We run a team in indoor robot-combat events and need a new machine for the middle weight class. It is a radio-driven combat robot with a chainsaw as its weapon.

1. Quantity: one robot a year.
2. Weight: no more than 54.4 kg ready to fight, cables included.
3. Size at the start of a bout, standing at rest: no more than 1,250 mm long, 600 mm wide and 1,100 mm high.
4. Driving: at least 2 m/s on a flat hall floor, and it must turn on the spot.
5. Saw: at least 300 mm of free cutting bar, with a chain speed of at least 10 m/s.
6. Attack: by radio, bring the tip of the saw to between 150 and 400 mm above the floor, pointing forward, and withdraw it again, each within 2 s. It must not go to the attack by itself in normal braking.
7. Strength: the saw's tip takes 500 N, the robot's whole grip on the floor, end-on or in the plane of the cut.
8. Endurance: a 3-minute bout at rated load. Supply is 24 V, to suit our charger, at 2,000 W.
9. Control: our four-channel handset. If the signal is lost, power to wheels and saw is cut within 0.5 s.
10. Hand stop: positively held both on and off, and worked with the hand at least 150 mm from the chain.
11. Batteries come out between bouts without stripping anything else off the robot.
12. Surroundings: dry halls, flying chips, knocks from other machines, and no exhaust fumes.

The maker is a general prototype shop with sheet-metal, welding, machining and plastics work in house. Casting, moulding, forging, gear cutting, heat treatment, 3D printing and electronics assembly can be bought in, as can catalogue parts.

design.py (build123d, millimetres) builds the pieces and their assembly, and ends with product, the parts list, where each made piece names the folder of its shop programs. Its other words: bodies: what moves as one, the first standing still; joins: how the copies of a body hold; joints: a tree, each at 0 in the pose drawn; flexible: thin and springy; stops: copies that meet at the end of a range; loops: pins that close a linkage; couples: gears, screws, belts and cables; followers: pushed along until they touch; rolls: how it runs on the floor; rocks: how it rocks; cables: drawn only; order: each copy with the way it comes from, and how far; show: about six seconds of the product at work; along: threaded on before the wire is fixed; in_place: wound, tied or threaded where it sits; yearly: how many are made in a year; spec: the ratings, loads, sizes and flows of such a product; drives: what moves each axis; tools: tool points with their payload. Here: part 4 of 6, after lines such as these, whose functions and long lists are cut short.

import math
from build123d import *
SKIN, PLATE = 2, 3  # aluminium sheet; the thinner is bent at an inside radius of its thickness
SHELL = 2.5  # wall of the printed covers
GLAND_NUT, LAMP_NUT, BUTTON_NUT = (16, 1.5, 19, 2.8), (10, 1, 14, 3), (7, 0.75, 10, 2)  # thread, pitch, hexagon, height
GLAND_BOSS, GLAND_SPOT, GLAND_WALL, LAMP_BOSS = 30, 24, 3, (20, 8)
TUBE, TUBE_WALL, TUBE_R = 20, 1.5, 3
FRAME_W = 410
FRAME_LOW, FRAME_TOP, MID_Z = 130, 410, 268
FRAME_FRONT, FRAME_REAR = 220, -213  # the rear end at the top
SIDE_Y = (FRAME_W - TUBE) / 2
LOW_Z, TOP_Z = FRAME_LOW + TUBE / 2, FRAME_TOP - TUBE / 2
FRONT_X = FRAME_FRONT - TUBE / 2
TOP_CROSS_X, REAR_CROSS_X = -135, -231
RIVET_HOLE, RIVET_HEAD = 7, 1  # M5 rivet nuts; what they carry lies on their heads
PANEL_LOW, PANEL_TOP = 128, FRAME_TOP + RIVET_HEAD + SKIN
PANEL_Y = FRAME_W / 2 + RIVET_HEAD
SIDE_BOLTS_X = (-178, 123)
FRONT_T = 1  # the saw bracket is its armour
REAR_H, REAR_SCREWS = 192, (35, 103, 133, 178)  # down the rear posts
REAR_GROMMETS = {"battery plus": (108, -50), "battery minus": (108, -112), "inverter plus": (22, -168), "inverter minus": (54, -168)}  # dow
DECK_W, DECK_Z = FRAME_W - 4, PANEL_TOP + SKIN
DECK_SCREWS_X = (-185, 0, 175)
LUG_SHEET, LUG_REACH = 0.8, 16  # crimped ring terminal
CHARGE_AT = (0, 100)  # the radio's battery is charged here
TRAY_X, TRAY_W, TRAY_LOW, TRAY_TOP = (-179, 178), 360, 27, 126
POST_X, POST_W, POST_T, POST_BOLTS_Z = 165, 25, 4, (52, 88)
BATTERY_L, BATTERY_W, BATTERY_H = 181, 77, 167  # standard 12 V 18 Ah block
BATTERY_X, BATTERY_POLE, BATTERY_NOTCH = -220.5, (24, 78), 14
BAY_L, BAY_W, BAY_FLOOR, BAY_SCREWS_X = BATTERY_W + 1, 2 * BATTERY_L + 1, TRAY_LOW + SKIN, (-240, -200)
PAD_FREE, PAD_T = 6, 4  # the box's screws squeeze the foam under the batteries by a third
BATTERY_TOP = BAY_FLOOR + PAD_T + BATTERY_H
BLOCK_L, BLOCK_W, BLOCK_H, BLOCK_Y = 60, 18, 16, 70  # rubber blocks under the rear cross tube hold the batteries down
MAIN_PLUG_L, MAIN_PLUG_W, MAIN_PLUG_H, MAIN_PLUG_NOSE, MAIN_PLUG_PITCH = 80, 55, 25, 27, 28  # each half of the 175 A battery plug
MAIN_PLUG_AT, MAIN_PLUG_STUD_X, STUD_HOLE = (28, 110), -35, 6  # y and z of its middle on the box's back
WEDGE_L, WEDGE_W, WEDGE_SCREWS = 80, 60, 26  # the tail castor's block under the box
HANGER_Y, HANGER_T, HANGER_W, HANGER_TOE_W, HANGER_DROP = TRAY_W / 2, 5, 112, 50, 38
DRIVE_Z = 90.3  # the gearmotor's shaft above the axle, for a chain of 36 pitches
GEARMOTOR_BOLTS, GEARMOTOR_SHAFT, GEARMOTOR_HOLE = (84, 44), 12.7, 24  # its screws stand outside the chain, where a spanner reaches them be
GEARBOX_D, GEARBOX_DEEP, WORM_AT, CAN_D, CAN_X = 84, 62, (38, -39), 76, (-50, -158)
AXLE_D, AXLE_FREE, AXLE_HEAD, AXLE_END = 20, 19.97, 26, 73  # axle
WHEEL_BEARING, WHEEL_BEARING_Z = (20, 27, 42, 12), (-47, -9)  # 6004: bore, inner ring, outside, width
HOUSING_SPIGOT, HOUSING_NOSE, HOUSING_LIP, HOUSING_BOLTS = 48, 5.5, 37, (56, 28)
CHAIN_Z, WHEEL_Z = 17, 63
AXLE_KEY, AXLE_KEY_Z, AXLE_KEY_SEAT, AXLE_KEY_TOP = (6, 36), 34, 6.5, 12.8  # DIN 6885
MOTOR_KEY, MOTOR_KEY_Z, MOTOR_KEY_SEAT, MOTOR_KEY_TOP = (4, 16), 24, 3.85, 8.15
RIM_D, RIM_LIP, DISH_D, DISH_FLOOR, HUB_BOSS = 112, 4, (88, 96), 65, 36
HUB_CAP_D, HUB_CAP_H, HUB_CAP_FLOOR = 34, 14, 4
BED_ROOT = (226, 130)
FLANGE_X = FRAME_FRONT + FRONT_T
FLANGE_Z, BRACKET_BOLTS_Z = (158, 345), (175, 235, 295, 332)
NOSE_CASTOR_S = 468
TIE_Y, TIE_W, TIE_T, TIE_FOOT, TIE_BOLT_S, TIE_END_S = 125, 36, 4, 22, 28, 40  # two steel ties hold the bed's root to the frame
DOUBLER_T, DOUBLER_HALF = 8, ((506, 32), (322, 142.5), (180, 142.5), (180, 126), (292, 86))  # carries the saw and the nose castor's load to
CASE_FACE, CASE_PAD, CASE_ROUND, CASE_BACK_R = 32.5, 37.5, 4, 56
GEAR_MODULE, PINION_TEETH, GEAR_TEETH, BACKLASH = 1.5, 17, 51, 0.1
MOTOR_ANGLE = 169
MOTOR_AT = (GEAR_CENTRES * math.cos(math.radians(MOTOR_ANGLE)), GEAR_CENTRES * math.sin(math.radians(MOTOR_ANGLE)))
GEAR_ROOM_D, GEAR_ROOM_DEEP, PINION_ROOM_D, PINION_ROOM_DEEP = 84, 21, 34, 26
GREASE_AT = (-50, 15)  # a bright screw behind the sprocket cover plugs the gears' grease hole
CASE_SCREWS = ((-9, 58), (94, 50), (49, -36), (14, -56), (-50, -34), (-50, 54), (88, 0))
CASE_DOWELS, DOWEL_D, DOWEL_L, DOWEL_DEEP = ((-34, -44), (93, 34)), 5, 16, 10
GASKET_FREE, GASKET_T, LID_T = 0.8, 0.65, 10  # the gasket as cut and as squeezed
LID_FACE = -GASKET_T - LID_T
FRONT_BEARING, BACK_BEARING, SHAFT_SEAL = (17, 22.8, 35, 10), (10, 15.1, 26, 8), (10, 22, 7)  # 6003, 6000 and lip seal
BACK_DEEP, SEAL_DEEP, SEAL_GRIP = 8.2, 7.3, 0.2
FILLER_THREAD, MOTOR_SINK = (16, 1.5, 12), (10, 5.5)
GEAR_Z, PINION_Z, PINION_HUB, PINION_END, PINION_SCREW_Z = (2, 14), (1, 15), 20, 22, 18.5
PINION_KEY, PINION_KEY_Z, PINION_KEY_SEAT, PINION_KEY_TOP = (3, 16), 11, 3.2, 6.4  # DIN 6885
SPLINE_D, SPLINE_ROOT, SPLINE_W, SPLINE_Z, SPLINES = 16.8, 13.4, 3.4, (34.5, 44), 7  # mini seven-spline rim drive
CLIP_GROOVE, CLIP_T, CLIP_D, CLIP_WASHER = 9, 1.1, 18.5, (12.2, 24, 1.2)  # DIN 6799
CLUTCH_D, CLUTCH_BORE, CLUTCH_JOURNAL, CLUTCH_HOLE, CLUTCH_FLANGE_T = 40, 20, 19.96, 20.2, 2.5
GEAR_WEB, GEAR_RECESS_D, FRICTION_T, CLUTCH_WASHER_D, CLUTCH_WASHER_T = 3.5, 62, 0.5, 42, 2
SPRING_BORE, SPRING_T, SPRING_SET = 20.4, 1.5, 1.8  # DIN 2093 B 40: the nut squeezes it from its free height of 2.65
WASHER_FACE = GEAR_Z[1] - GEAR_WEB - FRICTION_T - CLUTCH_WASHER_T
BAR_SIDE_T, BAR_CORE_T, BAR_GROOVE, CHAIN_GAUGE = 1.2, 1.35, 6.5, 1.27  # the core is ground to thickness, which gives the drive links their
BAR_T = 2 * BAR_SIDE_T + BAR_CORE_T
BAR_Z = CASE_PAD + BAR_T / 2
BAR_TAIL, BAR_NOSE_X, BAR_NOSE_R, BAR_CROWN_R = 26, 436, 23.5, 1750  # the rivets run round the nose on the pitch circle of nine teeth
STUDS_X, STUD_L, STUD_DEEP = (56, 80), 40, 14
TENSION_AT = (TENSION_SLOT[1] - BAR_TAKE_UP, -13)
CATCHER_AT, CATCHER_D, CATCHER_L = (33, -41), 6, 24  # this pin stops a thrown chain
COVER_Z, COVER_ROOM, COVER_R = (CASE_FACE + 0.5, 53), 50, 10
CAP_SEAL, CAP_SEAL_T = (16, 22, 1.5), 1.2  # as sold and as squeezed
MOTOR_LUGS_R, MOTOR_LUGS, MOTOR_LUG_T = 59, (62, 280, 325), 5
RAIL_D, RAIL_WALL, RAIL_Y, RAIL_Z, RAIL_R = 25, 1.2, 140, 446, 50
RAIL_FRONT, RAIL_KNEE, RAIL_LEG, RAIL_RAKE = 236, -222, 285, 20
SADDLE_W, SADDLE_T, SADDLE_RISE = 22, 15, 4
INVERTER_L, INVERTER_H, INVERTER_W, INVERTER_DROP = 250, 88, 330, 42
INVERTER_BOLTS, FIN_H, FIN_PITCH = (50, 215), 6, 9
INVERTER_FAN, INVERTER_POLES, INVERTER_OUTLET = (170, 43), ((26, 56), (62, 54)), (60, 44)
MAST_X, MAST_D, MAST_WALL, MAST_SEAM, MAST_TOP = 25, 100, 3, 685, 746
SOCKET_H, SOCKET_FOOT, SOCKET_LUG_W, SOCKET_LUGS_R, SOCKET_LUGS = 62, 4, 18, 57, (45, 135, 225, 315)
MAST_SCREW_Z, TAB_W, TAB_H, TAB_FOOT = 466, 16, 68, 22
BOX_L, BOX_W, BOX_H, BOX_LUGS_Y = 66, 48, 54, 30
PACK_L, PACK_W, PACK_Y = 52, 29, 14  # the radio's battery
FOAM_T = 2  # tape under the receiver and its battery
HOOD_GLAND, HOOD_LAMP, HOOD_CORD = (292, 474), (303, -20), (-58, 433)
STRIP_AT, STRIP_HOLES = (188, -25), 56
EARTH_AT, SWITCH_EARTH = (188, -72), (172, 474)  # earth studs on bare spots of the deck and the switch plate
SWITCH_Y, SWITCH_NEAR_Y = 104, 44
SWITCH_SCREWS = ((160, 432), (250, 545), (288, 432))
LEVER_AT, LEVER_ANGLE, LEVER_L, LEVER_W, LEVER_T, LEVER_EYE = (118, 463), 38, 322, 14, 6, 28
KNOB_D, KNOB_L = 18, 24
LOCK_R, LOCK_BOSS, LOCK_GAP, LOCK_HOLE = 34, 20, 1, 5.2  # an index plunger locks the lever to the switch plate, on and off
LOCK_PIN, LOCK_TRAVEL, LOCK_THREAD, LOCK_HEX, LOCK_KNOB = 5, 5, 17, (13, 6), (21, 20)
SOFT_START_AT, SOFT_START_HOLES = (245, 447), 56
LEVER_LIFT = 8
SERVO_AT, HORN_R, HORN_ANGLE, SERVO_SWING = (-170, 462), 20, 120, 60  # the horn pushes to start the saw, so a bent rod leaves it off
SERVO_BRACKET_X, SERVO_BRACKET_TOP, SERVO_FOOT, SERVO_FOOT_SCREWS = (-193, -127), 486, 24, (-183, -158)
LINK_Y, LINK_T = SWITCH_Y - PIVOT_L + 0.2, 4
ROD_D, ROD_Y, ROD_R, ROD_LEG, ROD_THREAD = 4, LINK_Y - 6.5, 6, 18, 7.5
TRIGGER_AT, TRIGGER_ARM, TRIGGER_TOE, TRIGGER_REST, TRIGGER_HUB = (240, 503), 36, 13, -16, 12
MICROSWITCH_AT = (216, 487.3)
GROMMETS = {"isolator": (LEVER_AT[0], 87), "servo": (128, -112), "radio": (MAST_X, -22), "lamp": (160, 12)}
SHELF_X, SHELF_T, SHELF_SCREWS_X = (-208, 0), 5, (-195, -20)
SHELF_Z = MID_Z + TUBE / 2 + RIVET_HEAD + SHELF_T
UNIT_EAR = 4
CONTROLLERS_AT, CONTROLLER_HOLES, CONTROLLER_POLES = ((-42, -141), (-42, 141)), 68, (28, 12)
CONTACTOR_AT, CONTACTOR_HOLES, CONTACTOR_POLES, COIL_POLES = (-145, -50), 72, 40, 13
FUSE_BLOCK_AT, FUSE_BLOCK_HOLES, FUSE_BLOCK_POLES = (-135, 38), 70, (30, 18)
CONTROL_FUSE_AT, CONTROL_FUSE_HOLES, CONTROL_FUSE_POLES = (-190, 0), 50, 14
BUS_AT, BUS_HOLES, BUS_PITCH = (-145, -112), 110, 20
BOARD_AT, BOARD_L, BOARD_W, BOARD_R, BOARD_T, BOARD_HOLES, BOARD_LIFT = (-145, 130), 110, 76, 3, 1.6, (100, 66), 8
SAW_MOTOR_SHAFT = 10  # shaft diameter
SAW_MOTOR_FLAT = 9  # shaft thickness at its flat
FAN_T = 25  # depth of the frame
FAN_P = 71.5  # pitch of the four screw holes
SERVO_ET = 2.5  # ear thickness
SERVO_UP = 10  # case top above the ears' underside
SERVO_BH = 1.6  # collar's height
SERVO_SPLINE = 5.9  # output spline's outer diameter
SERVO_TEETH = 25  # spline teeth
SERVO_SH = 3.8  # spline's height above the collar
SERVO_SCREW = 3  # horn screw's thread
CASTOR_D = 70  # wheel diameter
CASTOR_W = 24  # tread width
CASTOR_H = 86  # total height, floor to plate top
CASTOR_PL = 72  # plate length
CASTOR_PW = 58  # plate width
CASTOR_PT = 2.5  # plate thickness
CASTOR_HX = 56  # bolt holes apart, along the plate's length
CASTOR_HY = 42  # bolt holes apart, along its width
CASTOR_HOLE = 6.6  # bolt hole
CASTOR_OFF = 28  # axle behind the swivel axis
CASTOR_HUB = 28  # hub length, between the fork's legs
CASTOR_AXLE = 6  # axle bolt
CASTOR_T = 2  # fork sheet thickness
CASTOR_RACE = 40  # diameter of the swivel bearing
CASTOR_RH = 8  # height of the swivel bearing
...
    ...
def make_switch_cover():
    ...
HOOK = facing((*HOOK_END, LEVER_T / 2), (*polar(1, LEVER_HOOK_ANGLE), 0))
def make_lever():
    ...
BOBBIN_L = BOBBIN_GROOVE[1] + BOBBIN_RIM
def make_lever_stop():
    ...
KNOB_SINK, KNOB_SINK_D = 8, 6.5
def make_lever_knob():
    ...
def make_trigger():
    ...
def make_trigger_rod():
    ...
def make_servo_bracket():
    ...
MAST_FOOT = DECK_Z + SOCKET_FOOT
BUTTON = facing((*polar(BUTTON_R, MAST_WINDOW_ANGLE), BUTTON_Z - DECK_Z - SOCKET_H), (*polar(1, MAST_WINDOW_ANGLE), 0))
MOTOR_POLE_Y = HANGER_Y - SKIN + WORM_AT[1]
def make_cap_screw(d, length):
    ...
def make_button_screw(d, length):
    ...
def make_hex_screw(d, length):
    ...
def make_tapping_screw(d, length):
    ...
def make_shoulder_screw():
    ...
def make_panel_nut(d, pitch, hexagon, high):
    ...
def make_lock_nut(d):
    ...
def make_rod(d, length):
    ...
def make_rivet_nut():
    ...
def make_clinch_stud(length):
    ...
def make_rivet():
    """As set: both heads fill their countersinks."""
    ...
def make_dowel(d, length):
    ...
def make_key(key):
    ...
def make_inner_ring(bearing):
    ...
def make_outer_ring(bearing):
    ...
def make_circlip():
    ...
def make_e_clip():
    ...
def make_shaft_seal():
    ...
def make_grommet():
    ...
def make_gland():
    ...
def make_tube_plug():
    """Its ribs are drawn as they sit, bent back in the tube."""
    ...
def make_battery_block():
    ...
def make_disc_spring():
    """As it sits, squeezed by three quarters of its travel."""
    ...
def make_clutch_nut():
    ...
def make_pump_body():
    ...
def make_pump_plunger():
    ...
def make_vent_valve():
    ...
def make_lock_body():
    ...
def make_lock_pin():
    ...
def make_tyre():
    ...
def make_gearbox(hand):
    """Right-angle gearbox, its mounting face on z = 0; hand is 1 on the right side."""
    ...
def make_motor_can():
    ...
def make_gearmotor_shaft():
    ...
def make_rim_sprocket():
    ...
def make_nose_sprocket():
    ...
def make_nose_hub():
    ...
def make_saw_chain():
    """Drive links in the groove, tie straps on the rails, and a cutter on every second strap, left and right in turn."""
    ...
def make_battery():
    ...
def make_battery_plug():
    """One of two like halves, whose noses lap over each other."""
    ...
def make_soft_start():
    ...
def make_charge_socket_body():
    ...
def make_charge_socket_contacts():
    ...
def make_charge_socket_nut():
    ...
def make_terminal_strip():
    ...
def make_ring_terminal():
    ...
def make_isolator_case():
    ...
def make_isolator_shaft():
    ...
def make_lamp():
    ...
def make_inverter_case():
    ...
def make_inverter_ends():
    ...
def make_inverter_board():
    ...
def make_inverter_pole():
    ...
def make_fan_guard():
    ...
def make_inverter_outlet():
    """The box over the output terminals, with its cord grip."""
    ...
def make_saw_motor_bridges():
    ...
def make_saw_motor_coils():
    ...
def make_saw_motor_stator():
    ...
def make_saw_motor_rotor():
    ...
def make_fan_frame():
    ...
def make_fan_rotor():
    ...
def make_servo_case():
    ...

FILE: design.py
def make_servo_output():
    low, top = SERVO_UP + SERVO_BH - 2, SERVO_UP + SERVO_BH + SERVO_SH
    with BuildPart() as output:
        with Locations((0, 0, (low + top) / 2)):
            Cylinder(SERVO_SPLINE / 2, top - low)
        with Locations((0, 0, top - SERVO_SH / 2 + 0.2)):
            with PolarLocations(SERVO_SPLINE / 2, SERVO_TEETH):
                Box(0.1 * SERVO_SPLINE, 1.3 * SERVO_SPLINE / SERVO_TEETH, SERVO_SH - 0.4, mode=Mode.SUBTRACT)  # between the teeth
        with Locations((0, 0, top)):
            Hole(SERVO_SCREW / 2, SERVO_SH + 1)
    return output.part


def make_castor_plate():
    with BuildPart() as plate:
        with Locations((0, 0, -CASTOR_PT / 2)):
            Box(CASTOR_PL, CASTOR_PW, CASTOR_PT)
        fillet(plate.edges().filter_by(Axis.Z), 2.5 * CASTOR_PT)
        with GridLocations(CASTOR_HX, CASTOR_HY, 2, 2):
            Hole(CASTOR_HOLE / 2)
        with Locations((0, 0, -CASTOR_PT)):  # upper ball race
            Cone(0.36 * CASTOR_RACE, 0.46 * CASTOR_RACE, 0.45 * CASTOR_RH, rotation=(180, 0, 0), align=(Align.CENTER, Align.CENTER, Align.MIN))
        floor = CASTOR_PT + CASTOR_RH + CASTOR_T
        with Locations((0, 0, -floor / 2 - 0.2)):  # king pin, riveted under the fork
            Cylinder(CASTOR_AXLE / 2 + 1, floor + 0.4 - CASTOR_PT)
        with Locations((0, 0, -floor - 0.2)):
            Cone(0.8 * CASTOR_AXLE + 1, 0.6 * CASTOR_AXLE, 0.3 * CASTOR_AXLE, rotation=(180, 0, 0), align=(Align.CENTER, Align.CENTER, Align.MIN))
        Cylinder(0.8 * CASTOR_AXLE, CASTOR_PT, mode=Mode.SUBTRACT)  # the pin's head lies sunk in the plate
    return plate.part


def make_castor_fork():
    top, axle = -CASTOR_PT - CASTOR_RH, CASTOR_D / 2 - CASTOR_H
    with BuildPart() as fork:
        with BuildSketch(Plane.YZ):  # bent sheet: a crown and two legs
            with Locations((0, top - CASTOR_H)):
                RectangleRounded(CASTOR_HUB + 2 * CASTOR_T, 2 * CASTOR_H, 2.5 * CASTOR_T)
                RectangleRounded(CASTOR_HUB, 2 * CASTOR_H - 2 * CASTOR_T, 1.5 * CASTOR_T, mode=Mode.SUBTRACT)
        extrude(amount=2 * CASTOR_D, both=True)
        with BuildSketch(Plane.XZ):  # outline from the side
            with Locations((-CASTOR_OFF, axle)):
                Circle(1.3 * CASTOR_AXLE)
            with Locations((0, top - CASTOR_RH / 2)):
                Rectangle(CASTOR_RACE, CASTOR_RH)
            make_hull()
        extrude(amount=CASTOR_D, both=True, mode=Mode.INTERSECT)
        with Locations((0, 0, top)):  # lower ball race
            Cone(CASTOR_RACE / 2, 0.46 * CASTOR_RACE, 0.5 * CASTOR_RH, align=(Align.CENTER, Align.CENTER, Align.MIN))
        with Locations((0, 0, top)):
            Cylinder(CASTOR_AXLE / 2 + 1.1, 3 * CASTOR_RH, mode=Mode.SUBTRACT)
        with Locations(Location((-CASTOR_OFF, 0, axle), (90, 0, 0))):
            Cylinder(CASTOR_AXLE / 2, CASTOR_HUB + 2 * CASTOR_T + 1.6 * CASTOR_AXLE)
        for side in (-1, 1):  # bolt head and nut
            with BuildSketch(Plane((-CASTOR_OFF, side * (CASTOR_HUB / 2 + CASTOR_T), axle), (1, 0, 0), (0, side, 0))):
                RegularPolygon(0.8 * CASTOR_AXLE, 6, major_radius=False)
            extrude(amount=0.65 * CASTOR_AXLE)
    return fork.part


def make_castor_wheel():
    with BuildPart() as wheel:
        with Locations(Location((-CASTOR_OFF, 0, CASTOR_D / 2 - CASTOR_H), (90, 0, 0))):
            Cylinder(CASTOR_D / 2, CASTOR_W)
        fillet(wheel.edges().filter_by(GeomType.CIRCLE), 0.16 * CASTOR_W)
        for side in (-1, 1):
            with Locations(Location((-CASTOR_OFF, side * CASTOR_W / 2, CASTOR_D / 2 - CASTOR_H), (90, 0, 0))):
                Cylinder(0.38 * CASTOR_D, 0.06 * CASTOR_W, mode=Mode.SUBTRACT)  # the rim lies in from the tread
                Cylinder(0.33 * CASTOR_D, 0.6 * CASTOR_W, mode=Mode.SUBTRACT)
        with Locations(Location((-CASTOR_OFF, 0, CASTOR_D / 2 - CASTOR_H), (90, 0, 0))):
            Cylinder(0.9 * CASTOR_AXLE + 2, CASTOR_HUB - 0.4)
            Cylinder(CASTOR_AXLE / 2 + 0.1, 2 * CASTOR_HUB, mode=Mode.SUBTRACT)
    return wheel.part


def make_microswitch_body():
    mid = MICROSWITCH_T / 2
    with BuildPart() as body:
        with Locations((0, 0, mid)):
            Box(MICROSWITCH_L, MICROSWITCH_H, MICROSWITCH_T)
        fillet(body.edges().filter_by(Axis.Z), 1)
        with Locations(*[(MICROSWITCH_HINGE, MICROSWITCH_H / 2 + 0.2, z) for z in (1.2, MICROSWITCH_T - 1.2)]):
            Box(3, 2, 2.4)  # ears that hold the lever's pin
        with Locations((MICROSWITCH_HINGE, MICROSWITCH_H / 2 + 0.25, mid)):
            Cylinder(0.8, MICROSWITCH_T - 2, mode=Mode.SUBTRACT)
        with Locations(*[(s * MICROSWITCH_HX / 2, -s * MICROSWITCH_HY / 2, mid) for s in (-1, 1)]):
            Cylinder(MICROSWITCH_HOLE / 2, MICROSWITCH_T, mode=Mode.SUBTRACT)
        with Locations((0, 0, MICROSWITCH_T)):
            Box(14, 8, 0.5, mode=Mode.SUBTRACT)  # the sunk field for the ratings
        with Locations(Location((MICROSWITCH_PLUNGER, MICROSWITCH_H / 2, mid), (90, 0, 0))):
            Cylinder(2, 12, mode=Mode.SUBTRACT)
        with Locations((-9, -MICROSWITCH_H / 2 - MICROSWITCH_TAB_L / 2 + 0.5, mid)):
            Box(MICROSWITCH_TAB_T, MICROSWITCH_TAB_L + 1, MICROSWITCH_TAB)  # common
        with Locations(*[(MICROSWITCH_L / 2 + MICROSWITCH_TAB_L / 2 - 0.5, y, mid) for y in (4.5, -1.5)]):
            Box(MICROSWITCH_TAB_L + 1, MICROSWITCH_TAB_T, MICROSWITCH_TAB)  # normally closed, normally open
        with Locations(Location((-9, -MICROSWITCH_H / 2 - MICROSWITCH_TAB_L + 3, mid), (0, 90, 0))):
            Cylinder(0.8, 3, mode=Mode.SUBTRACT)
        with Locations(Location((MICROSWITCH_L / 2 + MICROSWITCH_TAB_L - 3, 1.5, mid), (90, 0, 0))):
            Cylinder(0.8, 9, mode=Mode.SUBTRACT)
    return body.part


def make_microswitch_lever():
    hinge, mid = MICROSWITCH_H / 2 + 0.25, MICROSWITCH_T / 2
    with BuildPart() as lever:
        with Locations((MICROSWITCH_HINGE, hinge, mid)):
            Cylinder(0.7, MICROSWITCH_T - 2.2)  # the pin that it swings on
        with Locations(Location((MICROSWITCH_HINGE, hinge, mid), (0, 0, MICROSWITCH_TILT))):
            with Locations((MICROSWITCH_LEVER / 2, 0.65, 0)):
                Box(MICROSWITCH_LEVER, 0.5, 4.4)
        with Locations(Location((MICROSWITCH_PLUNGER, MICROSWITCH_FREE + 0.1, mid), (90, 0, 0))):
            Cylinder(1.5, 4, align=(Align.CENTER, Align.CENTER, Align.MIN))  # the plunger, which goes down with the lever
    return lever.part


def pitch_radius(teeth):
    return SPROCKET_PITCH / 2 / math.sin(math.pi / teeth)


def make_sprocket(size, bore, key, key_top, screw=0):
    teeth, tips, hub = size
    seat, flank = 0.505 * SPROCKET_ROLLER, 0.12 * SPROCKET_ROLLER * (teeth + 2)  # radii of a roller's seat and of the tooth's flank
    t = math.radians(70 - 45 / teeth)  # half the angle that the seat spans
    side = 0.13 * SPROCKET_PITCH  # the teeth narrow to the tips by this on each face
    root = tips / 2 - 0.5 * SPROCKET_PITCH
    p = pitch_radius(teeth)
    end = (p - seat * math.cos(t), seat * math.sin(t))  # where seat and flank meet
    mid, (fx, fy) = p - seat, (p - (seat + flank) * math.cos(t), (seat + flank) * math.sin(t))  # seat's floor; flank's centre
    far = math.hypot(fx, fy)
    r = min(tips / 2 + 0.3, far + 0.98 * flank)
    turn = math.atan2(fy, fx) - math.acos((far ** 2 + r ** 2 - flank ** 2) / (2 * far * r))
    tip = (r * math.cos(turn), r * math.sin(turn))  # where the flank leaves the tips' circle
    a = (math.atan2(end[1] - fy, end[0] - fx) + math.atan2(tip[1] - fy, tip[0] - fx)) / 2
    on = (fx + flank * math.cos(a), fy + flank * math.sin(a))
    with BuildPart() as sprocket:
        with BuildSketch(Plane.XZ):
            with BuildLine():  # half the section
                Polyline((0, -SPROCKET_T / 2), (root, -SPROCKET_T / 2), (tips / 2, side - SPROCKET_T / 2), (tips / 2, SPROCKET_T / 2 - side), (root, SPROCKET_T / 2), (hub / 2, SPROCKET_T / 2), (hub / 2, SPROCKET_L - SPROCKET_T / 2), (0, SPROCKET_L - SPROCKET_T / 2), close=True)
            make_face()
        revolve(axis=Axis.Z)
        with BuildSketch(mode=Mode.PRIVATE) as gap:
            with BuildLine():  # between two teeth
                ThreePointArc(end, (mid, 0), (end[0], -end[1]))
                ThreePointArc((end[0], -end[1]), (on[0], -on[1]), (tip[0], -tip[1]))
                Polyline((tip[0], -tip[1]), (r + 1, -tip[1]), (r + 1, tip[1]), tip)
                ThreePointArc(tip, on, end)
            make_face()
        with BuildSketch(Plane.XY.offset(-SPROCKET_T / 2)):
            with PolarLocations(0, teeth):
                add(gap.sketch)
        extrude(amount=SPROCKET_T, mode=Mode.SUBTRACT)
        Cylinder(bore / 2, 3 * SPROCKET_L, mode=Mode.SUBTRACT)
        with Locations((key_top / 2, 0, 0)):
            Box(key_top, key, 3 * SPROCKET_L, mode=Mode.SUBTRACT)
        if screw:
            drill([((0, hub / 2, SPROCKET_SCREW_Z), (0, -1, 0), screw, hub / 2)])
    return sprocket.part


def make_roller_chain():
    """A closed loop over the axle's sprocket, at the origin, and the motor's, at y = DRIVE_Z."""
    low = [polar(pitch_radius(AXLE_SPROCKET[0]), 270 - k * 360 / AXLE_SPROCKET[0]) for k in range(CHAIN_WRAP[0] + 1)]
    high = [polar(pitch_radius(MOTOR_SPROCKET[0]), 90 + k * 360 / MOTOR_SPROCKET[0], (0, DRIVE_Z)) for k in range(CHAIN_WRAP[1], -1, -1)]
    half = low + [tuple(a + (b - a) * k / CHAIN_RUN for a, b in zip(low[-1], high[0])) for k in range(1, CHAIN_RUN)] + high
    pins = half + [(-x, y) for x, y in half[-2:0:-1]]
    links = [Pos((p[0] + q[0]) / 2, (p[1] + q[1]) / 2) * Rot(0, 0, math.degrees(math.atan2(q[1] - p[1], q[0] - p[0]))) for p, q in zip(pins, pins[1:] + pins[:1])]
    with BuildPart() as chain:
        with Locations(*pins):
            Cylinder(SPROCKET_ROLLER / 2, CHAIN_INSIDE)
            Cylinder(CHAIN_PIN / 2, CHAIN_W)
        for s in SIDES:
            for k, z in enumerate((CHAIN_INSIDE / 2, CHAIN_INSIDE / 2 + CHAIN_PLATE + 0.1)):
                with BuildSketch(Plane.XY.offset(s * z)):
                    with Locations(*links[k::2]):
                        SlotCenterToCenter(SPROCKET_PITCH, CHAIN_H)
                extrude(amount=s * CHAIN_PLATE)
    return chain.part


# ---------------------------------------------------------------- places of the copies in the body

FLIP = Rot(180, 0, 0)
AXLES = [facing((0, s * HANGER_Y, 0), (0, s, 0), (-s, 0, 0)) for s in SIDES]  # right, left
AXLE_KEYED = [a * Rot(0, 0, 270 - CHAIN_WRAP[0] * 360 / AXLE_SPROCKET[0]) for a in AXLES]
MOTOR_KEYED = [a * Pos(0, DRIVE_Z) * Rot(0, 0, 90 + CHAIN_WRAP[1] * 360 / MOTOR_SPROCKET[0]) for a in AXLES]
TAIL_CASTOR = BODY.inverse() * Pos(TAIL.X, 0, CASTOR_H)
NOSE_CASTOR = BED * Pos(NOSE_CASTOR_S, 0)
SAW_MOTOR = SAW * Pos(*MOTOR_AT) * Rot(0, 0, 90)
SAW_GEAR = SAW * Rot(0, 0, MOTOR_ANGLE + ((MOTOR_ANGLE + 90) * PINION_TEETH / 360 % 1 + 0.5) * 360 / GEAR_TEETH)
NOSE = SAW * Pos(BAR_NOSE_X, 0, BAR_Z)
MOTOR_COVER = SAW * Pos(*MOTOR_AT, LID_FACE)
GLANDS = [MOTOR_COVER * MOTOR_GLAND, *[Pos(0, 0, DECK_Z) * g for g in HOOD_GLANDS]]
LAMP = Pos(*HOOD_LAMP, DECK_Z + LAMP_Z)
FAN = INVERTER * Pos(*INVERTER_FAN, -INVERTER_W / 2 - PLATE) * FLIP
DECK, SHELF = Pos(0, 0, DECK_Z), Pos(0, 0, SHELF_Z)
RADIO = DECK * Pos(MAST_X, 0, SOCKET_H)
SWITCHES = Pos(0, SWITCH_Y) * SIDEWAYS
EARTHS = [DECK * Pos(*EARTH_AT), SWITCHES * Pos(*SWITCH_EARTH) * Rot(0, 0, -90)]
LEVER = SWITCHES * Pos(*LEVER_AT) * Rot(0, 0, LEVER_ANGLE)
LEVER_FACE = LEVER * Pos(0, 0, -LEVER_LIFT - LEVER_T)
SERVO = facing((SERVO_AT[0], SERVO_Y, SERVO_AT[1]), (0, -1, 0), (-1, 0, 0))
MICROSWITCH = SWITCHES * Pos(*MICROSWITCH_AT)
ROD = Pos(HORN_PIN[0], ROD_Y, HORN_PIN[1]) * SIDEWAYS * Rot(0, 0, math.degrees(math.asin((TRIGGER_PIN[1] - HORN_PIN[1]) / ROD_L)))
FRONT_POSTS = [facing((FRONT_X, s * SIDE_Y, 0), (1, 0, 0), (0, 0, 1)) for s in SIDES]
RADIO_LAMP = RADIO * Pos(0, 0, BOX_H)
LOCK = LEVER * Pos(LOCK_R, 0, -PLATE - LOCK_GAP - LOCK_THREAD) * FLIP
SOFT_START_SCREWS = [SWITCHES * Pos(*p, UNIT_EAR) for p in SOFT_START_BOLTS]
LEVER_STOPS = [SWITCHES * Pos(*p, -PLATE) * FLIP for p in BOBBINS]
TIE_BOLTS = [BED * Pos(TIE_BOLT_S, s * TIE_Y, -TIE_T) * FLIP for s in SIDES]
SADDLES = [Pos(x, s * RAIL_Y, FRAME_TOP) for s in SIDES for x in (FRONT_X, TOP_CROSS_X)]
BAY = Pos(BATTERY_X, 0, TRAY_LOW)
BAY_BACK = BATTERY_X - BAY_L / 2 - SKIN
BAY_SEATS = [Pos(x, s * SIDE_Y, FRAME_LOW) * FLIP for s in SIDES for x in BAY_SCREWS_X]
BATTERIES = [Pos(BATTERY_X, s * BATTERY_L / 2, BAY_FLOOR + PAD_T) for s in SIDES]
POLES = [b * Pos(BATTERY_POLE[0], s * BATTERY_POLE[1], BATTERY_H - BATTERY_NOTCH / 2) for b in BATTERIES for s in SIDES]
MAIN_PLUG = facing((BAY_BACK - MAIN_PLUG_H / 2, *MAIN_PLUG_AT), (-1, 0, 0), (0, -1, 0))
MAIN_PLUG_STUDS = [facing((BAY_BACK + SKIN, *p), (-1, 0, 0)) for p in MAIN_PLUG_HOLES]
REAR_WAYS = {name: REAR * Pos(s, -y, RIVET_HEAD + SKIN) for name, (s, y) in REAR_GROMMETS.items()}
POST_SEATS = [facing((x, s * (FRAME_W / 2 - TUBE), z), (0, -s, 0)) for s in SIDES for x in (-POST_X, POST_X) for z in (LOW_Z, MID_Z)]
SIDE_SEATS = [facing((x, s * FRAME_W / 2, MID_Z), (0, s, 0)) for s in SIDES for x in SIDE_BOLTS_X]
SHELF_SEATS = [Pos(x, s * SIDE_Y, MID_Z + TUBE / 2) for s in SIDES for x in SHELF_SCREWS_X]
DECK_SEATS = [Pos(x, s * SIDE_Y, FRAME_TOP) for s in SIDES for x in DECK_SCREWS_X]
REAR_SEATS = [REAR * Pos(x, -s * SIDE_Y) for s in SIDES for x in REAR_SCREWS]
RIVET_SEATS = POST_SEATS + SIDE_SEATS + SHELF_SEATS + DECK_SEATS + REAR_SEATS + SADDLES + BAY_SEATS
TRAY_BOLTS = [facing((x, s * (HANGER_Y + POST_T), z), (0, s, 0)) for s in SIDES for x in (-POST_X, POST_X) for z in POST_BOLTS_Z]
BRACKET_BOLTS = [facing((FLANGE_X + PLATE, s * SIDE_Y, z), (1, 0, 0), (0, 0, 1)) for s in SIDES for z in BRACKET_BOLTS_Z]
BRACE_BOLTS = [facing((BRACE_BOLT.X, s * (RAIL_Y + RAIL_D / 2 + PLATE), BRACE_BOLT.Z), (0, s, 0)) for s in SIDES]
CASTOR_BOLTS, NOSE_CASTOR_BOLTS = ([c * Pos(x, y, -CASTOR_PT) * FLIP for x, y in grid(CASTOR_HX, CASTOR_HY)] for c in (TAIL_CASTOR, NOSE_CASTOR))
SERVO_BOLTS = [facing((x, SERVO_Y - SERVO_ET, z), (0, -1, 0), (0, 0, 1)) for x, z in SERVO_HOLES]
MICROSWITCH_BOLTS = [SWITCHES * Pos(*p, MICROSWITCH_T) for p in MICROSWITCH_HOLES]


def lifted(places, by):
    return [p * Pos(0, 0, by) for p in places]


def behind(places, grip):
    """Where the nuts go on those screws."""
    return [p * Pos(0, 0, -grip) * FLIP for p in places]


AT = {
    "Right bottom rail": [Pos(0, -SIDE_Y, LOW_Z)], "Left bottom rail": [Pos(0, SIDE_Y, LOW_Z)],
    "Right middle rail": [Pos(0, -SIDE_Y, MID_Z)], "Left middle rail": [Pos(0, SIDE_Y, MID_Z)],
    "Upper rail": [Pos(0, s * SIDE_Y, TOP_Z) for s in SIDES],
    "Front post": FRONT_POSTS,
    "Post sleeve": [post * facing(point, inward) for post in FRONT_POSTS for point, inward, *_ in FRONT_POST_HOLES],
    "Rear post": [REAR * Pos(0, -s * SIDE_Y, -TUBE / 2) for s in SIDES],
    "Cross tube": [Pos(x, 0, z) * Rot(0, 0, 90) for x, z in ((FRONT_X, LOW_Z), (REAR_CROSS_X, BATTERY_TOP + BLOCK_H + TUBE / 2), (FRONT_X, TOP_Z), (TOP_CROSS_X, TOP_Z),
                                                                (FRONT_X, BRACKET_BOLTS_Z[-1]))],  # the last backs the heels of the bracket's cheeks
    "Hanger": AXLES,
    "Bed tie": [Pos(BED_ROOT[0], s * TIE_Y, BED_ROOT[1] - TIE_T) for s in SIDES],
    "Rivet nut": RIVET_SEATS,
    "Tray": [Pos(0, 0, TRAY_LOW)],
    "Cradle post": [a * Pos(s * x, 0) for a, s in zip(AXLES, (1, -1)) for x in (-POST_X, POST_X)],
    "Post screw": lifted(POST_SEATS, RIVET_HEAD + POST_T),
    "Tray bolt": TRAY_BOLTS, "Tray nut": behind(TRAY_BOLTS, POST_T + SKIN),
    "Tail block": [TAIL_CASTOR],
    "Tail block screw": [BAY * Pos(s * WEDGE_SCREWS, 0, SKIN) for s in SIDES],
    "Castor plate": [TAIL_CASTOR, NOSE_CASTOR], "Castor fork": [TAIL_CASTOR, NOSE_CASTOR], "Castor wheel": [TAIL_CASTOR, NOSE_CASTOR],
    "Castor bolt": CASTOR_BOLTS, "Nose castor bolt": NOSE_CASTOR_BOLTS, "Nose castor nut": behind(NOSE_CASTOR_BOLTS, CASTOR_PT + PLATE + DOUBLER_T),
    "Battery box": [BAY], "Box front": [facing((BATTERY_X + BAY_L / 2, 0, 0), (1, 0, 0), (0, 1, 0))], "Box back": [facing((BAY_BACK, 0, 0), (1, 0, 0), (0, 1, 0))],
    "Box screw": lifted(BAY_SEATS, RIVET_HEAD + SKIN),
    "Battery pad": [BAY * Pos(0, 0, SKIN)], "Battery": BATTERIES, "Battery block": [Pos(REAR_CROSS_X, s * BLOCK_Y, BATTERY_TOP) for s in SIDES],
    "Main fuse": POLES[:1], "Pole nut": POLES[1:],
    "Battery plug": [MAIN_PLUG, MAIN_PLUG * Rot(0, 180, 0)], "Plug stud": MAIN_PLUG_STUDS, "Plug nut": lifted(MAIN_PLUG_STUDS, SKIN + MAIN_PLUG_H),
    "Right gearbox": [AXLES[0] * Pos(0, DRIVE_Z, -SKIN)], "Left gearbox": [AXLES[1] * Pos(0, DRIVE_Z, -SKIN)],
    "Drive motor": [facing((CAN_X[0], s * MOTOR_POLE_Y, DRIVE_Z + WORM_AT[0]), (-1, 0, 0), (0, -1, 0)) for s in SIDES],
    "Gearmotor shaft": MOTOR_KEYED,
    "Gearmotor screw": [a * Pos(*p, HANGER_T) for a in AXLES for p in GEARMOTOR_SCREWS],
    "Motor key": [m * Pos(MOTOR_KEY_SEAT, 0, MOTOR_KEY_Z) for m in MOTOR_KEYED],
    "Motor sprocket": lifted(MOTOR_KEYED, CHAIN_Z),
    "Sprocket set screw": [m * facing((0, GEARMOTOR_SHAFT / 2 + 12, CHAIN_Z + SPROCKET_SCREW_Z), (0, 1, 0)) for m in MOTOR_KEYED],
    "Roller chain": lifted(AXLES, CHAIN_Z),
    "Bearing housing": AXLES,
    "Housing screw": [a * Pos(*p, HANGER_T) for a in AXLES for p in grid(*HOUSING_BOLTS)],

    "Wheel bearing outer ring": [a * Pos(0, 0, z) for a in AXLES for z in WHEEL_BEARING_Z],
    "Wheel bearing inner ring": [a * Pos(0, 0, z) for a in AXLES for z in WHEEL_BEARING_Z],
    "Circlip": lifted(AXLES, WHEEL_BEARING_Z[0]),
    "Bearing spacer": lifted(AXLES, WHEEL_BEARING_Z[0] + WHEEL_BEARING[3]),
    "Sprocket spacer": lifted(AXLES, HOUSING_SHOULDER),
    "Axle": AXLE_KEYED,
    "Axle key": [a * Pos(AXLE_KEY_SEAT, 0, AXLE_KEY_Z) for a in AXLE_KEYED],
    "Axle sprocket": lifted(AXLE_KEYED, CHAIN_Z),
    "Wheel hub": AXLE_KEYED,
    "Tyre": lifted(AXLES, WHEEL_Z),
    "Rim ring": lifted(AXLE_KEYED, BEAD_Z[0] - RIM_LIP),
    "Rim screw": [a * Pos(*p, BEAD_Z[0] - RIM_LIP) * FLIP for a in AXLE_KEYED for p in RING_HOLES],
    "Hub cap": lifted(AXLES, DISH_FLOOR),
    "Axle screw": lifted(AXLES, DISH_FLOOR + HUB_CAP_H),
    "Right panel": [Pos(0, -PANEL_Y) * SIDEWAYS], "Left panel": [Pos(0, PANEL_Y) * SIDEWAYS],
    "Side screw": lifted(SIDE_SEATS, RIVET_HEAD + SKIN),
    "Front panel": [facing((FRAME_FRONT, 0, 0), (1, 0, 0), (0, 1, 0))],
    "Rear panel": [REAR * Pos(0, 0, RIVET_HEAD)],
    "Rail brace": [REAR * Pos(BRACE_S, -s * (RAIL_Y + RAIL_D / 2), RIVET_HEAD + SKIN) * Rot(0, 0, 90 + 90 * s) for s in SIDES],
    "Rear screw": [p * Pos(0, 0, RIVET_HEAD + SKIN + PLATE * (k % 4 in (1, 2))) for k, p in enumerate(REAR_SEATS)],
    "Deck": [Pos(0, 0, PANEL_TOP)],
    "Deck screw": lifted(DECK_SEATS, RIVET_HEAD + 2 * SKIN),
    "Grommet": [DECK * Pos(*p) for p in GROMMETS.values()] + list(REAR_WAYS.values()),
    **{f"Charge socket {part}": [DECK * Pos(*CHARGE_AT)] for part in ("body", "contacts", "nut")},
    "Fitting screw": [DECK * Pos(*p) for p in DECK_BOLTS], "Fitting nut": [Pos(x, y, PANEL_TOP) * FLIP for x, y, _ in DECK_BOLTS],
    "Top rail": [Pos(0, s * RAIL_Y) for s in SIDES],
    "Rail sleeve": [Pos(0, s * RAIL_Y) * facing(point, inward) for s in SIDES for point, inward, *_ in RAIL_HOLES],
    "Rail plug": [p for s in SIDES for p in (facing((RAIL_FRONT, s * RAIL_Y, RAIL_Z), (1, 0, 0)), LEG * facing((RAIL_LEG, 0, s * RAIL_Y), (1, 0, 0)))],
    "Rail saddle": [p * facing((-SADDLE_T / 2, 0, RIVET_HEAD), (1, 0, 0), (0, 1, 0)) for p in SADDLES],
    "Rail screw": lifted(SADDLES, RAIL_Z + RAIL_D / 2 - FRAME_TOP),
    "Brace bolt": BRACE_BOLTS, "Brace nut": behind(BRACE_BOLTS, PLATE + RAIL_D),
    "Inverter case": [INVERTER], "Inverter ends": [INVERTER], "Inverter board": [INVERTER],
    "Inverter plus pole": [INVERTER * Pos(*INVERTER_POLES[0], -INVERTER_W / 2 - PLATE)],
    "Inverter minus pole": [INVERTER * Pos(*INVERTER_POLES[1], -INVERTER_W / 2 - PLATE)],
    "Inverter screw": [INVERTER * facing((x, -RAIL_D, s * RAIL_Y), (0, -1, 0)) for s in SIDES for x in INVERTER_BOLTS],
    "Fan frame": [FAN], "Fan rotor": [FAN], "Fan guard": [FAN * Pos(0, 0, FAN_T)],
    "Fan screw": [FAN * Pos(*p, FAN_T + 2) for p in grid(FAN_P, FAN_P)],
    "Inverter outlet": [INVERTER * Pos(*INVERTER_OUTLET, INVERTER_W / 2 + PLATE + 3)],
    "Saw bracket": [BED], "Bed doubler": [BED * Pos(0, 0, PLATE)], "Doubler screw": [BED * Pos(*p) * FLIP for p in DOUBLER_SCREWS],
    "Tie bolt": TIE_BOLTS, "Tie nut": behind(TIE_BOLTS, TIE_T + PLATE),
    "Bracket bolt": BRACKET_BOLTS, "Bracket nut": behind(BRACKET_BOLTS, PLATE + FRONT_T + TUBE),
    "Saw foot": [BED * Pos(0, 0, PLATE + DOUBLER_T)],
    "Foot screw": [BED * Pos(*p) * FLIP for p in FOOT_HOLES],
    "Gear case": [SAW], "Case gasket": [SAW * Pos(0, 0, -(GASKET_T + GASKET_FREE) / 2)], "Motor plate": [SAW * Pos(0, 0, -GASKET_T)],
    "Case dowel": [SAW * Pos(*p, -DOWEL_L / 2) for p in CASE_DOWELS],
    "Case screw": [SAW * Pos(*p, LID_FACE) * FLIP for p in CASE_SCREWS],
    **{name: [SAW_MOTOR * Pos(0, 0, LID_FACE)] for name in ("Saw motor bridges", "Saw motor stator", "Saw motor coils", "Saw motor rotor")},
    "Saw motor screw": [SAW * Pos(*p, -GASKET_T - MOTOR_SINK[1]) for p in MOTOR_HOLES],
    "Shaft seal": [SAW_MOTOR * Pos(0, 0, SHAFT_SEAL[2] - SEAL_DEEP - GASKET_T)],
    "Pinion": [SAW_MOTOR], "Pinion key": [SAW_MOTOR * Pos(PINION_KEY_SEAT, 0, PINION_KEY_Z)],
    "Pinion set screw": [SAW_MOTOR * facing((0, SAW_MOTOR_FLAT - SAW_MOTOR_SHAFT / 2 + 6, PINION_SCREW_Z), (0, 1, 0))],
    "Motor cover": [MOTOR_COVER],
    "Motor cover screw": [SAW * Pos(*p, LID_FACE - MOTOR_LUG_T) * FLIP for p in MOTOR_LUG_HOLES],
    "Cable gland": GLANDS, "Gland nut": behind(GLANDS, GLAND_WALL),
    "Saw shaft": [SAW], "Saw gear": [SAW_GEAR], "Friction disc": [SAW * Pos(0, 0, z) for z in (GEAR_Z[1], WASHER_FACE + CLUTCH_WASHER_T)], "Clutch washer": [SAW * Pos(0, 0, WASHER_FACE)],
    "Clutch spring": [SAW * Pos(0, 0, WASHER_FACE) * FLIP], "Clutch nut": [SAW * Pos(0, 0, WASHER_FACE - SPRING_SET) * FLIP],
    "Oil pump body": [SAW * PUMP], "Oil pump plunger": [SAW * PUMP], "Chain catcher": [SAW * Pos(*CATCHER_AT, CASE_FACE - DOWEL_DEEP)],
    "Front bearing outer ring": [SAW * Pos(0, 0, GEAR_ROOM_DEEP)], "Front bearing inner ring": [SAW * Pos(0, 0, GEAR_ROOM_DEEP)],
    "Back bearing outer ring": [SAW * Pos(0, 0, -GASKET_T - BACK_BEARING[3])], "Back bearing inner ring": [SAW * Pos(0, 0, -GASKET_T - BACK_BEARING[3])],
    "Rim sprocket": [SAW * Pos(0, 0, BAR_Z)], "Sprocket washer": [SAW * Pos(0, 0, SPLINE_Z[1])], "Sprocket clip": [SAW * Pos(0, 0, CLIP_Z)],
    "Bar stud": [SAW * Pos(x, 0, CASE_PAD - STUD_DEEP + STUD_L) for x in STUDS_X],
    "Bar nut": [SAW * Pos(x, 0, COVER_Z[1]) for x in STUDS_X],
    "Tension pin": [SAW * Pos(*TENSION_AT, CASE_PAD)], "Tension screw": [SAW * TENSION_SCREW],
    "Bar side": [SAW * Pos(0, 0, CASE_PAD + BAR_SIDE_T) * FLIP, SAW * Pos(0, 0, CASE_PAD + BAR_T - BAR_SIDE_T)], "Bar core": [SAW * Pos(0, 0, CASE_PAD + BAR_SIDE_T)],
    "Nose sprocket": [NOSE], "Nose hub": [NOSE], "Nose rivet": [NOSE * Pos(*p, BAR_T / 2) for p in NOSE_RIVETS],
    "Saw chain": [SAW * Pos(0, 0, BAR_Z)], "Sprocket cover": [SAW],
    "Oil cap": [SAW * FILLER * Pos(0, 0, CAP_SEAL_T)], "Cap seal": [SAW * FILLER * Pos(0, 0, (CAP_SEAL_T - CAP_SEAL[2]) / 2)],
    "Vent valve": [SAW * FILLER * Pos(0, 0, CAP_SEAL_T - OIL_CAP_STEM)], "Grease plug": [SAW * Pos(*GREASE_AT, CASE_FACE)],
    "Hood": [DECK], "Power lamp": [LAMP], "Lamp nut": behind([LAMP], LAMP_BOSS[1]) + behind([RADIO_LAMP], SHELL), "Terminal strip": [DECK * Pos(*STRIP_AT)],
    "Earth stud": behind(EARTHS[:1], SKIN) + behind(EARTHS[1:], PLATE), "Earth terminal": EARTHS, "Earth nut": lifted(EARTHS, LUG_SHEET),
    "Switch plate": [SWITCHES], "Switch cover": [SWITCHES],
    "Switch cover screw": [SWITCHES * Pos(*p, -PLATE) * FLIP for p in SWITCH_SCREWS],
    "Isolator case": [SWITCHES * Pos(*LEVER_AT)], "Isolator shaft": [LEVER],
    "Isolator screw": [SWITCHES * Pos(*p, -PLATE) * FLIP for p in ISOLATOR_HOLES],
    "Lever": [LEVER_FACE], "Lever washer": [LEVER_FACE * FLIP], "Lever screw": [LEVER_FACE * FLIP * Pos(0, 0, 1)],
    "Lever stop": LEVER_STOPS, "Lever stop screw": lifted(LEVER_STOPS, BOBBIN_L), "Lever stop nut": behind(LEVER_STOPS, PLATE),
    "Lock body": [LOCK], "Lock pin": [LOCK], "Lock nut": [LEVER_FACE * Pos(LOCK_R, 0) * FLIP],
    "Soft start": [SWITCHES * Pos(*SOFT_START_AT)], "Soft start screw": SOFT_START_SCREWS, "Soft start nut": behind(SOFT_START_SCREWS, UNIT_EAR + PLATE),
    "Lever knob": [LEVER_FACE * HOOK], "Knob screw": [LEVER_FACE * HOOK * Pos(0, 0, KNOB_L - KNOB_SINK)],
    "Trigger": [Pos(TRIGGER_AT[0], LINK_Y, TRIGGER_AT[1]) * SIDEWAYS * Rot(0, 0, TRIGGER_REST)],
    "Trigger pivot": [SWITCHES * Pos(*TRIGGER_AT)], "Pivot nut": [SWITCHES * Pos(*TRIGGER_AT, -PLATE) * FLIP],
    "Trigger switch body": [MICROSWITCH], "Trigger switch lever": [MICROSWITCH],
    "Trigger switch screw": MICROSWITCH_BOLTS, "Trigger switch nut": behind(MICROSWITCH_BOLTS, MICROSWITCH_T + PLATE),
    "Trigger rod": [ROD], "Rod nut": [ROD * Pos(x, 0, ROD_Y - LINK_Y - LINK_T - 0.3) * FLIP for x in (0, ROD_L)],
    "Servo bracket": [DECK * Pos(sum(SERVO_BRACKET_X) / 2, SERVO_Y)],
    "Servo case": [SERVO], "Servo output": [SERVO], "Servo horn": [SERVO * Rot(0, 0, 180 + HORN_ANGLE)], "Horn screw": [SERVO * Pos(0, 0, HORN_TOP)],
    "Servo screw": SERVO_BOLTS, "Servo nut": behind(SERVO_BOLTS, SERVO_ET + SKIN),
    "Mast socket": [DECK * Pos(MAST_X, 0)], "Foam pad": [DECK * Pos(MAST_X, PACK_Y), RADIO * Pos(-8, 0)], "Radio battery": [DECK * Pos(MAST_X, PACK_Y, FOAM_T)],
    "Receiver": [RADIO * Pos(-8, 0, FOAM_T)], "Radio box": [RADIO], "Radio switch": [RADIO * BUTTON], "Radio switch nut": [RADIO * BUTTON], "Radio lamp": [RADIO_LAMP],
    "Socket screw": [DECK * Pos(*p, SOCKET_FOOT) for p in SOCKET_HOLES], "Socket nut": [Pos(*p, PANEL_TOP) * FLIP for p in SOCKET_HOLES],
    "Radio box screw": [RADIO * Pos(0, s * BOX_LUGS_Y, 3) for s in SIDES],
    "Mast tube": [Pos(MAST_X, 0, MAST_FOOT)], "Mast head": [Pos(MAST_X, 0, MAST_SEAM)], "Mast cap": [Pos(MAST_X, 0, MAST_TOP)],
    "Mast tab": [DECK * Pos(MAST_X, -MAST_D / 2) * Rot(0, 0, 180)], "Mast screw": [facing((MAST_X, -MAST_D / 2 - SKIN, MAST_SCREW_Z), (0, -1, 0))],
    "Shelf": [SHELF], "Shelf screw": lifted(SHELF_SEATS, RIVET_HEAD + SHELF_T),
    "Speed controller": [SHELF * Pos(*p) for p in CONTROLLERS_AT], "Contactor": [SHELF * Pos(*CONTACTOR_AT)],
    "Fuse block": [SHELF * Pos(*FUSE_BLOCK_AT)], "Control fuse": [SHELF * Pos(*CONTROL_FUSE_AT)], "Bus bar": [SHELF * Pos(*BUS_AT)],
    "Unit screw": [SHELF * Pos(*p, UNIT_EAR) for p in SHELF_BOLTS], "Unit nut": [SHELF * Pos(*p, -SHELF_T) * FLIP for p in SHELF_BOLTS],
    "Failsafe board": [SHELF * Pos(*BOARD_AT, BOARD_LIFT)], "Board spacer": [SHELF * Pos(*p) for p in BOARD_BOLTS],
    "Board screw": [SHELF * Pos(*p, BOARD_LIFT + BOARD_T) for p in BOARD_BOLTS], "Board nut": [SHELF * Pos(*p, -SHELF_T) * FLIP for p in BOARD_BOLTS],
}


def placed(name, piece):
    return [BODY * place * piece for place in AT[name]]


if __name__ == "__main__":
    assembly = Compound(children=[
        *placed("Right bottom rail", make_right_bottom_rail()),  # Right bottom rail
        *placed("Left bottom rail", make_left_bottom_rail()),  # Left bottom rail
        *placed("Right middle rail", make_right_middle_rail()),  # Right middle rail
        *placed("Left middle rail", make_left_middle_rail()),  # Left middle rail
        *placed("Upper rail", make_upper_rail()),  # Upper rail
        *placed("Front post", make_front_post()),  # Front post
        *placed("Post sleeve", make_post_sleeve()),  # Post sleeve
        *placed("Rear post", make_rear_post()),  # Rear post
        *placed("Cross tube", make_cross_tube()),  # Cross tube
        *placed("Hanger", make_hanger()),  # Hanger
        *placed("Bed tie", make_bed_tie()),  # Bed tie
        *placed("Rivet nut", make_rivet_nut()),  # Rivet nut
        *placed("Tray", make_tray()),  # Tray
        *placed("Cradle post", make_cradle_post()),  # Cradle post
        *placed("Post screw", make_button_screw(5, 20)),  # Post screw
        *placed("Tray bolt", make_button_screw(6, 16)),  # Tray bolt
        *placed("Tray nut", make_lock_nut(6)),  # Tray nut
        *placed("Tail block", make_tail_block()),  # Tail block
        *placed("Tail block screw", make_button_screw(6, 12)),  # Tail block screw
        *placed("Castor plate", make_castor_plate()),  # Castor plate
        *placed("Castor fork", make_castor_fork()),  # Castor fork
        *placed("Castor wheel", make_castor_wheel()),  # Castor wheel
        *placed("Castor bolt", make_button_screw(6, 12)),  # Castor bolt
        *placed("Nose castor bolt", make_button_screw(6, 25)),  # Nose castor bolt
        *placed("Nose castor nut", make_lock_nut(6)),  # Nose castor nut
        *placed("Battery box", make_battery_box()),  # Battery box
        *placed("Box front", make_box_front()),  # Box front
        *placed("Box back", make_box_back()),  # Box back
        *placed("Box screw", make_button_screw(5, 16)),  # Box screw
        *placed("Battery pad", make_battery_pad()),  # Battery pad
        *placed("Battery", make_battery()),  # Battery
        *placed("Pole nut", make_lock_nut(6)),  # Pole nut
        *placed("Battery block", make_battery_block()),  # Battery block
        *placed("Battery plug", make_battery_plug()),  # Battery plug
        *placed("Plug stud", make_clinch_stud(35)),  # Plug stud
        *placed("Plug nut", make_lock_nut(6)),  # Plug nut
        *placed("Right gearbox", make_gearbox(1)),  # Right gearbox
        *placed("Left gearbox", make_gearbox(-1)),  # Left gearbox
        *placed("Drive motor", make_motor_can()),  # Drive motor
        *placed("Gearmotor shaft", make_gearmotor_shaft()),  # Gearmotor shaft
        *placed("Gearmotor screw", make_hex_screw(6, 20)),  # Gearmotor screw
        *placed("Motor key", make_key(MOTOR_KEY)),  # Motor key
        *placed("Motor sprocket", make_sprocket(MOTOR_SPROCKET, GEARMOTOR_SHAFT, MOTOR_KEY[0], MOTOR_KEY_TOP, 6)),  # Motor sprocket
        *placed("Sprocket set screw", make_rod(6, 12)),  # Sprocket set screw
        *placed("Roller chain", make_roller_chain()),  # Roller chain
        *placed("Bearing housing", make_bearing_housing()),  # Bearing housing
        *placed("Housing screw", make_button_screw(6, 16)),  # Housing screw
        *placed("Wheel bearing outer ring", make_outer_ring(WHEEL_BEARING)),  # Wheel bearing outer ring
        *placed("Wheel bearing inner ring", make_inner_ring(WHEEL_BEARING)),  # Wheel bearing inner ring
        *placed("Circlip", make_circlip()),  # Circlip
        *placed("Bearing spacer", make_bearing_spacer()),  # Bearing spacer
        *placed("Sprocket spacer", make_sprocket_spacer()),  # Sprocket spacer
        *placed("Axle", make_axle()),  # Axle
        *placed("Axle key", make_key(AXLE_KEY)),  # Axle key
        *placed("Axle sprocket", make_sprocket(AXLE_SPROCKET, AXLE_D, AXLE_KEY[0], AXLE_KEY_TOP)),  # Axle sprocket
        *placed("Wheel hub", make_wheel_hub()),  # Wheel hub
        *placed("Tyre", make_tyre()),  # Tyre
        *placed("Rim ring", make_rim_ring()),  # Rim ring
        *placed("Rim screw", make_button_screw(5, 12)),  # Rim screw
        *placed("Hub cap", make_hub_cap()),  # Hub cap
        *placed("Axle screw", make_cap_screw(10, 25)),  # Axle screw
        *placed("Right panel", make_right_panel()),  # Right panel
        *placed("Left panel", make_left_panel()),  # Left panel
        *placed("Side screw", make_button_screw(5, 20)),  # Side screw
        *placed("Front panel", make_front_panel()),  # Front panel
        *placed("Rear panel", make_rear_panel()),  # Rear panel
        *placed("Rail brace", make_rail_brace()),  # Rail brace
        *placed("Rear screw", make_button_screw(5, 20)),  # Rear screw
        *placed("Deck", make_deck()),  # Deck
        *placed("Deck screw", make_button_screw(5, 20)),  # Deck screw
        *placed("Grommet", make_grommet()),  # Grommet
        *placed("Charge socket body", make_charge_socket_body()),  # Charge socket body
        *placed("Charge socket contacts", make_charge_socket_contacts()),  # Charge socket contacts
        *placed("Charge socket nut", make_charge_socket_nut()),  # Charge socket nut
        *placed("Fitting screw", make_button_screw(4, 12)),  # Fitting screw
        *placed("Fitting nut", make_lock_nut(4)),  # Fitting nut
        *placed("Top rail", make_top_rail()),  # Top rail
        *placed("Rail sleeve", make_rail_sleeve()),  # Rail sleeve
        *placed("Rail plug", make_tube_plug()),  # Rail plug
        *placed("Rail saddle", make_rail_saddle()),  # Rail saddle
        *placed("Rail screw", make_cap_screw(5, 60)),  # Rail screw
        *placed("Brace bolt", make_button_screw(5, 35)),  # Brace bolt
        *placed("Brace nut", make_lock_nut(5)),  # Brace nut
        *placed("Inverter case", make_inverter_case()),  # Inverter case
        *placed("Inverter ends", make_inverter_ends()),  # Inverter ends
        *placed("Inverter board", make_inverter_board()),  # Inverter board
        *placed("Inverter plus pole", make_inverter_pole()),  # Inverter plus pole
        *placed("Inverter minus pole", make_inverter_pole()),  # Inverter minus pole
        *placed("Inverter screw", make_button_screw(5, 35)),  # Inverter screw
        *placed("Fan frame", make_fan_frame()),  # Fan frame
        *placed("Fan rotor", make_fan_rotor()),  # Fan rotor
        *placed("Fan guard", make_fan_guard()),  # Fan guard
        *placed("Fan screw", make_button_screw(4, 30)),  # Fan screw
        *placed("Inverter outlet", make_inverter_outlet()),  # Inverter outlet
        *placed("Saw bracket", make_saw_bracket()),  # Saw bracket
        *placed("Bed doubler", make_bed_doubler()),  # Bed doubler
        *placed("Doubler screw", make_button_screw(6, 10)),  # Doubler screw
        *placed("Tie bolt", make_button_screw(6, 16)),  # Tie bolt
        *placed("Tie nut", make_lock_nut(6)),  # Tie nut
        *placed("Bracket bolt", make_button_screw(6, 35)),  # Bracket bolt
        *placed("Bracket nut", make_lock_nut(6)),  # Bracket nut
        *placed("Saw foot", make_saw_foot()),  # Saw foot
        *placed("Foot screw", make_cap_screw(8, 35)),  # Foot screw
        *placed("Gear case", make_gear_case()),  # Gear case
        *placed("Case gasket", make_case_gasket()),  # Case gasket
        *placed("Motor plate", make_motor_plate()),  # Motor plate
        *placed("Case dowel", make_dowel(DOWEL_D, DOWEL_L)),  # Case dowel
        *placed("Case screw", make_cap_screw(5, 20)),  # Case screw
        *placed("Grease plug", make_button_screw(5, 6)),  # Grease plug
        *placed("Saw motor bridges", make_saw_motor_bridges()),  # Saw motor bridges
        *placed("Saw motor stator", make_saw_motor_stator()),  # Saw motor stator
        *placed("Saw motor coils", make_saw_motor_coils()),  # Saw motor coils
        *placed("Saw motor rotor", make_saw_motor_rotor()),  # Saw motor rotor
        *placed("Saw motor screw", make_cap_screw(5, 12)),  # Saw motor screw
        *placed("Shaft seal", make_shaft_seal()),  # Shaft seal
        *placed("Pinion", make_pinion()),  # Pinion
        *placed("Pinion key", make_key(PINION_KEY)),  # Pinion key
        *placed("Pinion set screw", make_rod(4, 6)),  # Pinion set screw
        *placed("Motor cover", make_motor_cover()),  # Motor cover
        *placed("Motor cover screw", make_button_screw(4, 12)),  # Motor cover screw
        *placed("Cable gland", make_gland()),  # Cable gland
        *placed("Gland nut", make_panel_nut(*GLAND_NUT)),  # Gland nut
        *placed("Saw shaft", make_saw_shaft()),  # Saw shaft
        *placed("Saw gear", make_saw_gear()),  # Saw gear
        *placed("Friction disc", sleeve(CLUTCH_HOLE, CLUTCH_D, FRICTION_T, 0)),  # Friction disc
        *placed("Clutch washer", make_clutch_washer()),  # Clutch washer
        *placed("Clutch spring", make_disc_spring()),  # Clutch spring
        *placed("Clutch nut", make_clutch_nut()),  # Clutch nut
        *placed("Oil pump body", make_pump_body()),  # Oil pump body
        *placed("Oil pump plunger", make_pump_plunger()),  # Oil pump plunger
        *placed("Front bearing outer ring", make_outer_ring(FRONT_BEARING)),  # Front bearing outer ring
        *placed("Front bearing inner ring", make_inner_ring(FRONT_BEARING)),  # Front bearing inner ring
        *placed("Back bearing outer ring", make_outer_ring(BACK_BEARING)),  # Back bearing outer ring
        *placed("Back bearing inner ring", make_inner_ring(BACK_BEARING)),  # Back bearing inner ring
        *placed("Rim sprocket", make_rim_sprocket()),  # Rim sprocket
        *placed("Sprocket washer", sleeve(*CLIP_WASHER, 0)),  # Sprocket washer
        *placed("Sprocket clip", make_e_clip()),  # Sprocket clip
        *placed("Bar stud", make_rod(8, STUD_L)),  # Bar stud
        *placed("Bar nut", make_lock_nut(8)),  # Bar nut
        *placed("Tension pin", make_tension_pin()),  # Tension pin
        *placed("Tension screw", make_hex_screw(4, 35)),  # Tension screw
        *placed("Bar side", make_bar_side()),  # Bar side
        *placed("Bar core", make_bar_core()),  # Bar core

        *placed("Nose sprocket", make_nose_sprocket()),  # Nose sprocket
        *placed("Nose hub", make_nose_hub()),  # Nose hub
        *placed("Nose rivet", make_rivet()),  # Nose rivet
        *placed("Saw chain", make_saw_chain()),  # Saw chain
        *placed("Chain catcher", make_dowel(CATCHER_D, CATCHER_L)),  # Chain catcher
        *placed("Sprocket cover", make_sprocket_cover()),  # Sprocket cover
        *placed("Oil cap", make_oil_cap()),  # Oil cap
        *placed("Vent valve", make_vent_valve()),  # Vent valve
        *placed("Cap seal", sleeve(*CAP_SEAL, 0)),  # Cap seal
        *placed("Hood", make_hood()),  # Hood
        *placed("Power lamp", make_lamp()),  # Power lamp
        *placed("Lamp nut", make_panel_nut(*LAMP_NUT)),  # Lamp nut
        *placed("Terminal strip", make_terminal_strip()),  # Terminal strip
        *placed("Earth stud", make_button_screw(4, 10)),  # Earth stud
        *placed("Earth terminal", make_ring_terminal()),  # Earth terminal
        *placed("Earth nut", make_lock_nut(4)),  # Earth nut
        *placed("Switch plate", make_switch_plate()),  # Switch plate
        *placed("Switch cover", make_switch_cover()),  # Switch cover
        *placed("Switch cover screw", make_tapping_screw(4.2, 16)),  # Switch cover screw
        *placed("Isolator case", make_isolator_case()),  # Isolator case
        *placed("Isolator shaft", make_isolator_shaft()),  # Isolator shaft
        *placed("Isolator screw", make_button_screw(4, 12)),  # Isolator screw
        *placed("Lever", make_lever()),  # Lever
        *placed("Lever washer", sleeve(4.3, 12, 1, 0)),  # Lever washer
        *placed("Lever screw", make_button_screw(4, 10)),  # Lever screw
        *placed("Lever stop", make_lever_stop()),  # Lever stop
        *placed("Lever stop screw", make_button_screw(5, 25)),  # Lever stop screw
        *placed("Lever stop nut", make_lock_nut(5)),  # Lever stop nut
        *placed("Lock body", make_lock_body()),  # Lock body
        *placed("Lock pin", make_lock_pin()),  # Lock pin
        *placed("Lock nut", make_panel_nut(*LAMP_NUT)),  # Lock nut
        *placed("Lever knob", make_lever_knob()),  # Lever knob
        *placed("Knob screw", make_cap_screw(3, 25)),  # Knob screw
        *placed("Trigger", make_trigger()),  # Trigger
        *placed("Trigger pivot", make_shoulder_screw()),  # Trigger pivot
        *placed("Pivot nut", make_lock_nut(5)),  # Pivot nut
        *placed("Trigger switch body", make_microswitch_body()),  # Trigger switch body
        *placed("Trigger switch lever", make_microswitch_lever()),  # Trigger switch lever
        *placed("Trigger switch screw", make_button_screw(3, 20)),  # Trigger switch screw
        *placed("Trigger switch nut", make_lock_nut(3)),  # Trigger switch nut
        *placed("Soft start", make_soft_start()),  # Soft start
        *placed("Soft start screw", make_button_screw(4, 12)),  # Soft start screw
        *placed("Soft start nut", make_lock_nut(4)),  # Soft start nut
        *placed("Trigger rod", make_trigger_rod()),  # Trigger rod
        *placed("Rod nut", make_lock_nut(4)),  # Rod nut
        *placed("Servo bracket", make_servo_bracket()),  # Servo bracket
        *placed("Servo case", make_servo_case()),  # Servo case
        *placed("Servo output", make_servo_output()),  # Servo output
